Hand-over note after the visit to a group of heart and chest hospitals

They want a reusable rack spreader retractor: two bladed arms on a toothed bar, driven by hand, that open the ribs or a divided breastbone and keep them open. Their present ones are heavy to wind and awkward to wash. We expect to sell 1,500 a year at a mid-market price.

What it has to do:
- Open from blades touching to at least 170 mm between them.
- Work against 400 N between the blades, and survive 800 N once without breaking. A strong hand on the drive must not break it either.
- Advance in steps of no more than 10 mm, and hold at each step with the hand off.
- Need less than 100 N from the hand at the 400 N load. Staff are told to oil instruments after washing, but some forget.
- Bear on at least 45 mm of wound edge on each side, and take edges up to 15 mm thick without riding out.
- Keep the frame at least 70 mm back from the near end of the blades, so that hands can get in.
- Stand no more than 30 mm above the frame while it is left in place.

Handling and cleaning:
- Weigh less than 1.2 kg.
- Fit their wash tray, which is 340 x 210 x 80 mm inside.
- Come apart without tools, leaving no small loose pieces that could fall into a patient.
- Stand washing and steam sterilising at 134 °C after every use.
- Have no sharp edge where it meets tissue or a glove.

It doesn't have to fit any of their other instruments.

The designer's answer:

**1. The load that sizes everything**

The brief asks for 400 N; I size for 470 N to keep a margin. The middle of the blades lies 140 mm from the rack's toothed edge, because the frame must stand back from the wound. The force is modest, but its lever is long: 470 N x 136 mm to the drive pin gives 64 N·m, which cocks the sliding arm on its rack. That moment governs the rack, the guide and the hand force. For a strong hand on the crank I take 12 N·m.

**2. A drive that holds without a lock**

A spur pinion is the obvious drive. With eight teeth at 8 mm pitch its radius is 10.2 mm. At 400 N, guide friction raises the tooth force to about 890 N, so it needs 9.1 N·m, or 103 N on an 88 mm handle, before bearing friction. That is over the limit, and it would also need a pawl and spring, which trap blood.

I use a pinion with two pins, 8 mm apart, that walk along slots in the rack. The working radius is only 4 mm, and each half turn moves the arm 8 mm. At each half turn both pins lie in line with the rack, at a dead centre.

The pinion's axis sits 0.6 mm inside the tooth tips, so the resting pins touch the 1.5 mm tip rounding. Turning either way first has to spread the blades, by about 0.06 mm even toward closing. With the axis 1.5 mm deep, where the rounding ends, this notch would vanish.

**3. Pitch and pins**

The pins are 4.5 mm thick. At 12 N·m one pin takes 12 / 0.004 = 3,000 N in mid-stroke, and more near a dead centre if the arm is blocked. Bending between the journals (about 240 MPa) and the lower journal's twist (about 310 MPa) add up to 550 MPa. The root fillet may see 900 MPa, an estimate still to be tested, against a yield of about 1,300 MPa. A 6 mm pitch with pins scaled to 3.4 mm would reach about 1,700 MPa.

Pins, journals, flange and post are one piece of hardened 420 stainless, so no pressed pin can work loose.

**4. Rack: slender, so hard**

The rack is 20.5 x 6 mm, with slots 4.7 mm wide and 7.3 mm deep. That leaves 13.2 x 6 mm at the roots.
- Bending in the rack's plane: 470 x 126.6 / 174 mm³ = 342 MPa.
- With the load 9.5 mm below the rack's middle: 56 MPa more.

The total is about 400 MPa before the notch effect. Soft 316 yields near 205 MPa. At this width it would need a bar about 9.5 mm thick even at 400 N, with no margin. The rack alone would then bring the instrument to 1.21 kg, and the housing would grow too. I choose 420, hardened.

**5. A housing long enough to slide**

The housing is 53 mm long. It bears on the plain edge at one end and on a tooth tip at the other, so its span varies from 44 to 52 mm. Before friction, the worst end load is 64 N·m / 44 mm = 1,450 N.
- At a friction of 0.2 the pin force is 470 + 2 x 0.2 x 1,450 = 1,050 N.
- With pin and journal friction the crank takes 6.1 N·m: 70 N at the handle's tip, or 84 N when held 15 mm further in.

A 40 mm housing would raise the tip force to 86 N. The play on the rack is 0.15 mm. Both arms are 420 as well: the fixed one is hardened with the rack, and on the sliding one the tooth tips press hard on the housing, where soft stainless would gall.

**6. Arms and blades in one**

Detachable blades would put a joint and a fastener in the wound, so each blade is part of its arm. The arm is 21 x 13 mm at the root, where bending is 59 MPa, and thins to 5 mm at the blade.

A plain L-shaped blade could ride out as the tissue pulls. Mine curls down and back under its arm, so the wound edge lies in the hollow of a C. The wall is 3 mm; with all 470 N at the lip, the top of the belly sees 470 x 22 / 83 mm³ = 125 MPa.

**7. A crank that lies down**

A rigid upright handle would break the 30 mm height limit. Mine folds on a post 26 mm high. It swings over the post, so at any half turn it can be laid in line with the rack, to either side. It carries no sliding load, so it is 316. The hinge pin is cold-drawn 304 wire, ductile enough to peen.

**8. Processes at 1,500 a year**

Wax dies pay at this number; forging dies hardly do.
- **Rack:** sawn from flat bar, slotted, welded into the fixed arm with preheat, hardened with it and ground. The slots have 2 mm corner radii.
- **Fixed arm:** investment cast, with its socket slotted and broached. The heel and a riser feed it.
- **Sliding arm:** investment cast with the housing solid, because the passage is too narrow to core. The passage is milled from both ends and broached; the bore is reamed through both walls in one set-up, then ground after hardening. Its 0.6 mm chamfers clear the 0.5 mm fillet under the pinion's flange; a 0.3 mm one would hold the flange about 0.02 mm off the housing.
- **Pinion:** turned, milled from both sides to leave the pins, hardened, with its journals ground in line. The 3.5 mm between the pins admits a 3 mm cutter.
- **Handle:** investment cast flat, with its eyes drilled and reamed in line.
- **Hinge pin:** cut from wire.

All pieces are passivated. The rack, with the fixed arm masked, and the pinion then get a hard carbon coating (DLC) a few thousandths of a millimetre thick, put on below the steel's tempering temperature so that it stays hard. No finished components are bought.

**9. Putting it together**

1. Seat the rack in the fixed arm, square it, weld all round at both ends, harden, grind and coat the rack.
2. Set the fork over the post, push the hinge pin through, peen it with shims beside the post, and dress it flush.
3. Lower the crank into the housing's bore.
4. Feed the housing onto the rack's free end and wind it on. The teeth now lie between the journals and keep the crank in.
5. Oil, crank through the whole travel, and check the hold under load.

**10. Check against the brief**

- **Opening 170 mm:** met, 195.5 mm, where the rack's end is level with the housing; the end catch, met in mid-stroke, may take about 12 mm of that and still leave the rest at 179.5 mm, or about 173 mm at 400 N, where the rack bends.
- **400 N:** met by calculation; the rack is the weakest place, and even if the notches double its 400 MPa, it stays under the yield of about 1,300 MPa. With a 1.2 mm throat, the inner weld seam alone sees about 190 MPa from in-plane bending at 470 N.
- **800 N once, and a strong hand:** not shown. 800 N puts about 680 MPa on the rack before the notch effect. At a friction of 0.2, 12 N·m puts 470 x 12 / 6.1 = 920 N on the blades; well oiled, at 0.1, it puts about 1,500 N there and 1,280 MPa on the rack, close to yield even without the notches. The rack needs a larger section, or the crank a limit on its torque, before both are tested.
- **Steps up to 10 mm:** met, 8 mm.
- **Hands-off hold:** to be tested at each half turn. Between half turns the surgeon must hold the crank; let go there, a well-oiled arm, or a dry one whose coating slides as easily, can run back several steps. Rib spreaders with this kind of crank are commonly used without a pawl, so the instructions must say to keep hold until the handle lies in line with the rack.
- **Hand force under 100 N:** met when oiled, 70 to 84 N. To be tested when dry: bare steel would miss it, since at a friction of 0.5 the same sum gives about 190 N, so the rack and pinion are coated. The coating has to keep dry friction to 0.2, where the pin force is again 470 + 2 x 0.2 x 1,450 = 1,050 N and the hand's 70 to 84 N; that friction, and the coating's life under the tooth tips and in washing and steam, have to be tested, and it adds cost.
- **Blade grip:** length and thickness met, 53 mm along the belly and a hollow 22 mm high at the arm's inner face. That the edge doesn't ride out is to be tested.
- **Frame 70 mm back:** met, 79 mm from the housing.
- **Height 30 mm:** met, 26 mm above the housing and 29.5 mm above the rack.
- **Mass:** met, about 138 cm³ x 7.75 g/cm³ = 1.07 kg.
- **Tray:** met, about 295 x 183 x 65 mm at full opening.
- **Apart without tools:** met, in three groups: frame, sliding arm, crank. None is small: the least, the crank, has an 88 mm handle.
- **Edges:** met on arms and blades (1 mm radius) and grip (0.8 mm). The housing's openings have only small chamfers, and the edges of the rack's slots and the pinion's flange are only deburred, so these are to be tested with a glove.
- **134 °C steam:** to be tested; 420 resists corrosion less well than 316.
- **Price:** not costed.

Trade-offs I accept, and what must still change:
- The closed blades are about 40 mm across their lips, so in a narrow cut they go in tilted, one lip first.
- The rack's free end has no stop, because the arm must come off there. Wound that far under load, it would let the ribs snap shut, so the end needs a captive, washable catch, pressed by hand to free the arm. The housing must meet it in mid-stroke, where a strong hand puts 3,000 N on it; nearer a dead centre the pins could break. A safe end of travel is missed until the catch's latch and spring are worked out to take that force and still wash clean.

The model that follows doesn't yet have the end catch. The catch, the rack's strength against a strong hand and the coating's tests hold up its release.

design.py (build123d, millimetres) builds the pieces and their assembly, and ends with product, the parts list, where each made piece names the folder of its shop programs. Its other words: bodies: what moves as one, the first standing still; joins: how the copies of a body hold; joints: a tree, each at 0 in the pose drawn; after: joints that move first; holds_by: the pair that keeps a setting, or hand, or load; stops: copies that meet at the end of a range; followers: pushed along until they touch; order: each copy with the way it comes from, and how far; show: about six seconds of the product at work; stands: false if it is held, hung or bolted down; set: formed after fitting; comes_out: pulls right out; pushed: stays until it is moved on; yearly: how many are made in a year; spec: the ratings, loads, sizes and flows of such a product.

FILE: design.py
"""Rack-type rib spreader: a fixed and a sliding arm, driven apart by a two-pin pinion with a folding crank."""
from math import acos, cos, degrees, radians, sin, tan

from build123d import *


# Rack: x runs along it from the fixed arm's inner face, y from the tooth tips, z from its middle
PITCH = 8
SLOTS = 29
FIRST_SLOT = 43
SLOT_W = 4.7
SLOT_DEPTH = 7.3
SLOT_R = 2
TIP_R = 1.5
RACK_W = 20.5
RACK_T = 6
RACK_CHAMFER = 0.5
LEAD_L = 2.5
LEAD_ANGLE = 20
LEAD_H = LEAD_L * tan(radians(LEAD_ANGLE))
RACK_L = FIRST_SLOT + SLOTS * PITCH - SLOT_W / 2
SLOT_XS = [-FIRST_SLOT - i * PITCH for i in range(SLOTS)]

# Arms
ARM_W = 21
ARM_T = 13
HEEL = 15
TAPER_FROM = 45  # the underside rises from here to the bend
BEND_AT = 100
BEND_R = 80
DROOP = 5
NOSE_L = 68
NOSE_T = 5
NOSE_R = 4
EDGE_R = 1
HOUSING_L = 53
HOUSING_W = 46
PASSAGE_PLAY = 0.15
PASSAGE_W, PASSAGE_T = RACK_W + PASSAGE_PLAY, RACK_T + PASSAGE_PLAY
PASSAGE_R = 0.5
MOUTH = 0.5  # leads the rack and each tooth tip into the housing
SEAM = 1.2  # the weld bead round the rack, drawn and cast as a lip of the fixed arm
BORE_D = 14
BORE_CHAMFER = 0.6  # clears the fillet under the pinion's flange
BORE_X = HOUSING_L / 2
BORE_Y = -0.6  # at rest the pins lie on the rounding of the tooth tips, in a shallow notch that holds the load

# Blades
BLADE_L = 55
BLADE_OUT = 12.5
BLADE_T = 3
CURL_R = 9.5
BELLY_R = 24
BELLY_ANGLE = 80  # the lip ends under the arm
LIP_R = 6
ROOT_R = 2.5

# Pinion
JOURNAL_D = BORE_D - 0.1
JOURNAL_ROOT_R = 0.5
FLANGE_D = 18
FLANGE_RIM = 2
FLANGE_H = 11
FLANGE_TOP_D = 11.5
FLANGE_R = 20
POST_D = 10
POST_H = 26
HINGE_H = 20
BREAK = 0.3
PIN_D = 4.5
PIN_XS = (-PITCH / 2, PITCH / 2)
PIN_ROOT_R = 0.6
PIN_GAP = RACK_T + 1.4  # the teeth pass clear of the pins' root fillets

# Handle
HANDLE_L = 88
HANDLE_T = 8
EYE_D = 9
FORK_W = 19
FORK_L = 14
FORK_GAP = POST_D + 0.5
FORK_DEPTH = 14
SHOULDER_R = 2
NECK_W = 9
NECK_AT = 23
NECK_R = 18
GRIP_W = 19
GRIP_AT = HANDLE_L - 2.5  # the crowned end begins
GRIP_R = 7
HANDLE_EDGE_R = 0.8
HINGE_D = 5  # cold-drawn wire, snug in the reamed eyes
POST_HOLE_D = HINGE_D + 0.2  # stays free when peening swells the pin
HEAD_H = 0.8  # peened into a 90 degree countersink
DRESS = 0.3  # spare length at each end of the pin, dressed flush after peening

RACK_Z = 31.8
REST_TOOTH = 10
CRANK = 49
HANDLE_DROP = 21.8
PAST_REST = PITCH / 2 * (1 - cos(radians(CRANK)))
PINION_X = SLOT_XS[REST_TOOTH] - PITCH / 2 - PAST_REST
ARM_X = PINION_X + BORE_X

NOSE = Pos(0, -BEND_AT, ARM_T / 2) * Rot(X=DROOP)
TIP_PLANE = Plane(NOSE * Plane.XZ.offset(NOSE_L).location)
PASSAGE_PLANE = Plane.YZ.shift_origin((0, -RACK_W / 2, 0))


def make_rack():
    with BuildPart() as rack:
        with BuildSketch() as plan:
            with Locations((-RACK_L, 0)):
                Rectangle(RACK_L + ARM_W, RACK_W, align=(Align.MIN, Align.MAX))  # runs right through the fixed arm
            with Locations([(x, 0) for x in SLOT_XS]):
                RectangleRounded(SLOT_W, 2 * SLOT_DEPTH, SLOT_R, mode=Mode.SUBTRACT)
            fillet(plan.vertices().group_by(Axis.Y)[-1].sort_by(Axis.X)[:-2], TIP_R)
        extrude(amount=RACK_T / 2, both=True)
        with BuildSketch(PASSAGE_PLANE) as section:
            Rectangle(RACK_W, RACK_T)
            chamfer(section.vertices(), RACK_CHAMFER)
        extrude(amount=RACK_L, both=True, mode=Mode.INTERSECT)
        with BuildSketch(Plane.XZ):  # lead-in for the housing
            Polygon((-RACK_L, RACK_T / 2), (-RACK_L, RACK_T / 2 - LEAD_H), (LEAD_L - RACK_L, RACK_T / 2), align=None)
            mirror(about=Plane.XZ)
        extrude(amount=RACK_W, mode=Mode.SUBTRACT)
    return rack.part


def sharp_edges(part):
    """The edges at which two faces meet at an angle."""
    def is_sharp(edge):
        a, b = (face.normal_at(edge @ 0.5) for face in part.faces() if edge in face.edges())
        return a.get_angle(b) > 10
    return part.edges().filter_by(is_sharp)


def nearest(shapes, point):
    return shapes.sort_by_distance(point)[0]


def make_arm(housing=False):
    """Bar and blade in one, as cast: the bar lies toward +x, and the blade bulges toward -x."""
    with BuildPart() as arm:
        with BuildSketch(Plane.YZ) as side:
            nose = [(NOSE * Pos(0, y, z)).position for y, z in ((0, 0), (-NOSE_L, 0), (-NOSE_L, -NOSE_T), (0, -NOSE_T))]
            Polygon((HEEL, ARM_T / 2), *[(p.Y, p.Z) for p in nose], (-TAPER_FROM, -ARM_T / 2), (HEEL, -ARM_T / 2), align=None)
            fillet(side.vertices().sort_by(Axis.X)[2:5], BEND_R)
        extrude(amount=ARM_W)
        with BuildSketch(TIP_PLANE):
            with BuildLine():
                belly = (BELLY_R - BLADE_OUT, -CURL_R)
                outer = CenterArc(belly, BELLY_R, 180, BELLY_ANGLE)
                inner = CenterArc(belly, BELLY_R - BLADE_T, 180, BELLY_ANGLE)
                outer_curl = JernArc(outer @ 0, (0, 1), CURL_R, -90)
                inner_curl = JernArc(inner @ 0, (0, 1), CURL_R - NOSE_T, -90)
                Polyline(inner_curl @ 1, (0, -NOSE_T), (0, 0), outer_curl @ 1)
                Line(outer @ 1, inner @ 1)
            make_face()
        extrude(amount=-BLADE_L)
        if housing:
            with Locations((0, HEEL)):
                Box(HOUSING_L, HOUSING_W, ARM_T, align=(Align.MIN, Align.MAX, Align.CENTER))
            fillet(nearest(arm.edges(), (ARM_W, HEEL - HOUSING_W, 0)), EDGE_R)
        on_blade = TIP_PLANE.from_local_coords
        lip = (outer @ 1 + inner @ 1) / 2
        fillet(nearest(arm.edges(), on_blade((0, -NOSE_T / 2, -BLADE_L))), ROOT_R)
        fillet(nearest(arm.edges(), on_blade((ARM_W, -NOSE_T / 2, 0))), NOSE_R)
        fillet([nearest(arm.edges(), on_blade((lip.X, lip.Y, z))) for z in (0, -BLADE_L)], LIP_R)
        fillet(sharp_edges(arm.part), EDGE_R)
    return arm.part


def make_passage():
    with BuildPart() as passage:
        with BuildSketch(PASSAGE_PLANE):
            RectangleRounded(PASSAGE_W, PASSAGE_T, PASSAGE_R)
        extrude(amount=HOUSING_L, both=True)
    return passage.part


def make_fixed_arm(machined=True):
    with BuildPart() as arm:
        add(make_arm())
        with BuildSketch(PASSAGE_PLANE):
            RectangleRounded(PASSAGE_W + 2 * SEAM, PASSAGE_T + 2 * SEAM, PASSAGE_R + SEAM)
        extrude(amount=-SEAM)
        fillet(nearest(arm.faces(), (-2 * SEAM, -RACK_W / 2, 0)).edges(), EDGE_R)
        if machined:
            add(make_passage(), mode=Mode.SUBTRACT)  # socket for the rack
    return arm.part


def make_sliding_arm(machined=True):
    with BuildPart() as arm:
        add(make_arm(housing=True))
        mirror(about=Plane.YZ, mode=Mode.REPLACE)
        if machined:
            with Locations((-BORE_X, BORE_Y)):
                Hole(BORE_D / 2)  # through both walls
            chamfer(arm.edges(Select.LAST).filter_by(GeomType.CIRCLE), BORE_CHAMFER)
            add(make_passage(), mode=Mode.SUBTRACT)  # guides the rack
            chamfer([edge for x in (0, -HOUSING_L) for edge in nearest(arm.faces(), (x, HEEL / 2, 0)).inner_wires().edges()], MOUTH)
    return arm.part


def make_pinion_body():
    """Post, flange, both journals and the two drive pins in one; z = 0 is the flange's underside."""
    with BuildPart() as body:
        with BuildSketch(Plane.XZ) as section:
            with BuildLine():
                lower = Polyline((0, POST_H), (0, -ARM_T), (JOURNAL_D / 2, -ARM_T), (JOURNAL_D / 2, 0), (FLANGE_D / 2, 0), (FLANGE_D / 2, FLANGE_RIM))
                dome = RadiusArc(lower @ 1, (FLANGE_TOP_D / 2, FLANGE_H), -FLANGE_R)
                Polyline(dome @ 1, (POST_D / 2, FLANGE_H), (POST_D / 2, POST_H), (0, POST_H))
            make_face()
            chamfer([nearest(section.vertices(), p) for p in ((JOURNAL_D / 2, -ARM_T), (POST_D / 2, POST_H))], BREAK)
            fillet(nearest(section.vertices(), (JOURNAL_D / 2, 0)), JOURNAL_ROOT_R)
        revolve(axis=Axis.Z)
        with BuildPart(mode=Mode.SUBTRACT) as window:  # leaves the two pins between the journals
            with Locations((0, 0, -ARM_T / 2)):
                Box(FLANGE_D, FLANGE_D, PIN_GAP)
                with Locations([(x, 0) for x in PIN_XS]):
                    Hole(PIN_D / 2)
            fillet(window.edges().filter_by(GeomType.CIRCLE), PIN_ROOT_R)
        with Locations(Plane.XZ), Locations((0, HINGE_H)):
            Hole(POST_HOLE_D / 2)
    return body.part


def make_handle(drilled=True):
    """The hinge lies on y, and the grip points along +x."""
    with BuildPart() as handle:
        with BuildSketch() as plan:
            with BuildLine():
                half = [(0, FORK_W / 2), (FORK_L, FORK_W / 2), (NECK_AT, NECK_W / 2), (GRIP_AT, GRIP_W / 2)]
                sides = Polyline(*half[::-1], *[(x, -y) for x, y in half])
                ThreePointArc(sides @ 1, (HANDLE_L, 0), sides @ 0)
            make_face()
            for x, radius in ((FORK_L, SHOULDER_R), (NECK_AT, NECK_R), (GRIP_AT, GRIP_R)):
                fillet(plan.vertices().filter_by_position(Axis.X, x - 0.01, x + 0.01), radius)
            SlotOverall(2 * FORK_DEPTH, FORK_GAP, mode=Mode.SUBTRACT)
        extrude(amount=HANDLE_T / 2, both=True)
        fillet(handle.faces().filter_by(Axis.Z).edges().filter_by(lambda e: e.center().X > 0), HANDLE_EDGE_R)
        with BuildPart(Plane.XZ) as eyes:
            with Locations([(0, 0, side * (FORK_W + FORK_GAP) / 4) for side in (-1, 1)]):
                Cylinder(EYE_D / 2, (FORK_W - FORK_GAP) / 2)
            chamfer(eyes.edges().filter_by(GeomType.CIRCLE), BREAK)
        if drilled:
            with Locations(Plane.XZ.offset(FORK_W / 2), Plane.XZ.reverse().offset(FORK_W / 2)):
                CounterSinkHole(HINGE_D / 2, HINGE_D / 2 + HEAD_H, FORK_W / 2, counter_sink_angle=90)
    return handle.part


def make_hinge_pin(peened=True):
    r, end = HINGE_D / 2, FORK_W / 2
    blank_end = end + HEAD_H ** 2 * (r + HEAD_H / 3) / r ** 2 + DRESS  # the plain length that fills a head, and the spare
    tail = [(r, end - HEAD_H), (r + HEAD_H, end), (0, end)] if peened else [(r, blank_end), (0, blank_end)]
    with BuildPart() as pin:
        with BuildSketch(Plane.XZ):
            Polygon((0, 0), (r, 0), *tail, align=None)
        revolve(axis=Axis.Z)
        mirror(about=Plane.XY)
    return pin.part


if __name__ == "__main__":
    frame = Pos(0, 0, RACK_Z)
    pinion = frame * Pos(PINION_X, BORE_Y) * Rot(Z=180 + CRANK)
    hinge = pinion * Pos(0, 0, ARM_T / 2 + HINGE_H)
    assembly = Compound(children=[
        frame * make_rack(),  # Rack-1
        frame * make_fixed_arm(),  # Fixed arm-1
        frame * Pos(ARM_X, 0) * make_sliding_arm(),  # Sliding arm-1
        pinion * Pos(0, 0, ARM_T / 2) * make_pinion_body(),  # Pinion body-1
        hinge * Rot(Y=HANDLE_DROP) * make_handle(),  # Handle-1
        hinge * Rot(Y=HANDLE_DROP) * Rot(X=90) * make_hinge_pin(),  # Hinge pin-1
    ])

HINGE_AXIS = [-sin(radians(CRANK)), cos(radians(CRANK)), 0]
FOLD = 234.4  # over the post, until the handle meets the housing's far edge
SHUT = ARM_X + 2 * BLADE_OUT  # the blades meet
SPARE_TEETH = int(BORE_X // PITCH)  # at full opening these still bear in the outer half of the housing
OPEN = (SLOTS - 1 - SPARE_TEETH - REST_TOOTH) * PITCH - PAST_REST  # the rack's end is level with the housing; from here the arm is wound off, unloaded, for cleaning
LOAD = 470
HAND_TORQUE = 12  # N m: a hand's full force on the grip
BLADE_Y, BLADE_Z, BLADE_X = -BEND_AT - NOSE_L + BLADE_L / 2, RACK_Z - CURL_R, BLADE_OUT - BLADE_T


def crank_for(spread):
    """Each half turn moves the arm one pitch, from rest to rest."""
    steps, part = divmod(spread + PAST_REST, PITCH)
    return round(180 * steps + degrees(acos(1 - 2 * part / PITCH)) - CRANK)


SATIN = "satin stainless steel"
product = {
    "name": "Rack rib spreader",
    "yearly": 1500,
    "pieces": {  # the rack and the pinion body are DLC-coated, and shown here in bare steel
        "Rack": {"folder": "rack", "material": "stainless steel 420", "finish": SATIN},
        "Fixed arm": {"folder": "fixed_arm", "material": "stainless steel 420", "finish": SATIN},
        "Sliding arm": {"folder": "sliding_arm", "material": "stainless steel 420", "finish": SATIN},
        "Pinion body": {"folder": "pinion_body", "material": "stainless steel 420", "finish": SATIN},
        "Handle": {"folder": "handle", "material": "stainless steel 316", "finish": SATIN},
        "Hinge pin": {"folder": "hinge_pin", "material": "stainless steel 304", "finish": SATIN, "set": True},
    },
    "bodies": {  # the housing slides on the rack; here it stands still and the rack moves
        "housing": ["Sliding arm-1"],
        "frame": ["Rack-1", "Fixed arm-1"],
        "pinion": ["Pinion body-1"],
        "handle": ["Handle-1", "Hinge pin-1"],
    },
    "joins": [
        ["Rack-1", "Fixed arm-1", "weld"],  # TIG, all round at both ends of the socket, before both are hardened
        ["Hinge pin-1", "Handle-1", "stake"],
    ],
    "joints": [
        # Either pin holds the arm at each half turn, and between these rests the hand holds the crank; the arm is wound off, not pulled
        {"name": "spread", "type": "slide", "on": "housing", "moves": "frame", "at": [PINION_X, -RACK_W / 2, RACK_Z], "axis": [1, 0, 0],
         "range": [SHUT, OPEN], "comes_out": True, "holds_by": ["Pinion body-1", "Rack-1"]},
        {"name": "crank", "type": "hinge", "on": "housing", "moves": "pinion", "at": [PINION_X, BORE_Y, RACK_Z], "axis": [0, 0, 1],
         "range": [crank_for(SHUT), crank_for(OPEN)], "after": {"fold": HANDLE_DROP}},
        {"name": "fold", "type": "hinge", "on": "pinion", "moves": "handle", "at": [PINION_X, BORE_Y, RACK_Z + ARM_T / 2 + HINGE_H], "axis": HINGE_AXIS,
         "range": [0, FOLD], "holds_by": "hand"},
    ],
    "stops": [
        {"joint": "spread", "at": SHUT, "between": ["Sliding arm-1", "Fixed arm-1"]},
        {"joint": "fold", "at": 0, "between": ["Handle-1", "Sliding arm-1"]},
        {"joint": "fold", "at": FOLD, "between": ["Handle-1", "Sliding arm-1"]},
    ],
    "followers": [{"joint": "spread", "between": ["Rack-1", "Pinion body-1"], "pushed": True}],
    "order": [
        {"put": ["Rack-1"]},
        {"put": ["Fixed arm-1"], "from": [1, 0, 0], "travel": 30},
        {"group": "crank", "steps": [
            {"put": ["Pinion body-1"]},
            {"put": ["Handle-1"], "from": [0, 0, 1], "travel": 20},
            {"put": ["Hinge pin-1"], "from": HINGE_AXIS, "travel": 25},
        ]},
        {"group": "carriage", "steps": [
            {"put": ["Sliding arm-1"]},
            {"put": ["@crank"], "from": [0, 0, 1], "travel": 20},
        ]},
        {"put": ["@carriage"], "from": [-1, 0, 0], "travel": 190},  # wound on with the crank; the teeth then keep the pinion in its bore
    ],
    "show": [
        {"move": {"fold": HANDLE_DROP + 10}, "seconds": 0.6},
        {"move": {"crank": -9 * 180 - CRANK}, "seconds": 2.5, "steady": True},
        {"move": {"crank": 6 * 180 - CRANK}, "seconds": 3.5, "steady": True},
        {"move": {"fold": 10}, "seconds": 0.6},
    ],
    "stands": False,
    "spec": {
        "work": [{"drive": "crank", "by": "hand", "out": "spread", "travel": OPEN - SHUT, "newtons": LOAD}],
        "loads": [{"on": "Fixed arm-1", "newtons": LOAD, "way": [-1, 0, 0], "at": [-BLADE_X, BLADE_Y, BLADE_Z]},
                  {"on": "Sliding arm-1", "newtons": LOAD, "way": [1, 0, 0], "at": [ARM_X + BLADE_X, BLADE_Y, BLADE_Z]},
                  {"joint": "crank", "newton_metres": HAND_TORQUE}],
    },
}
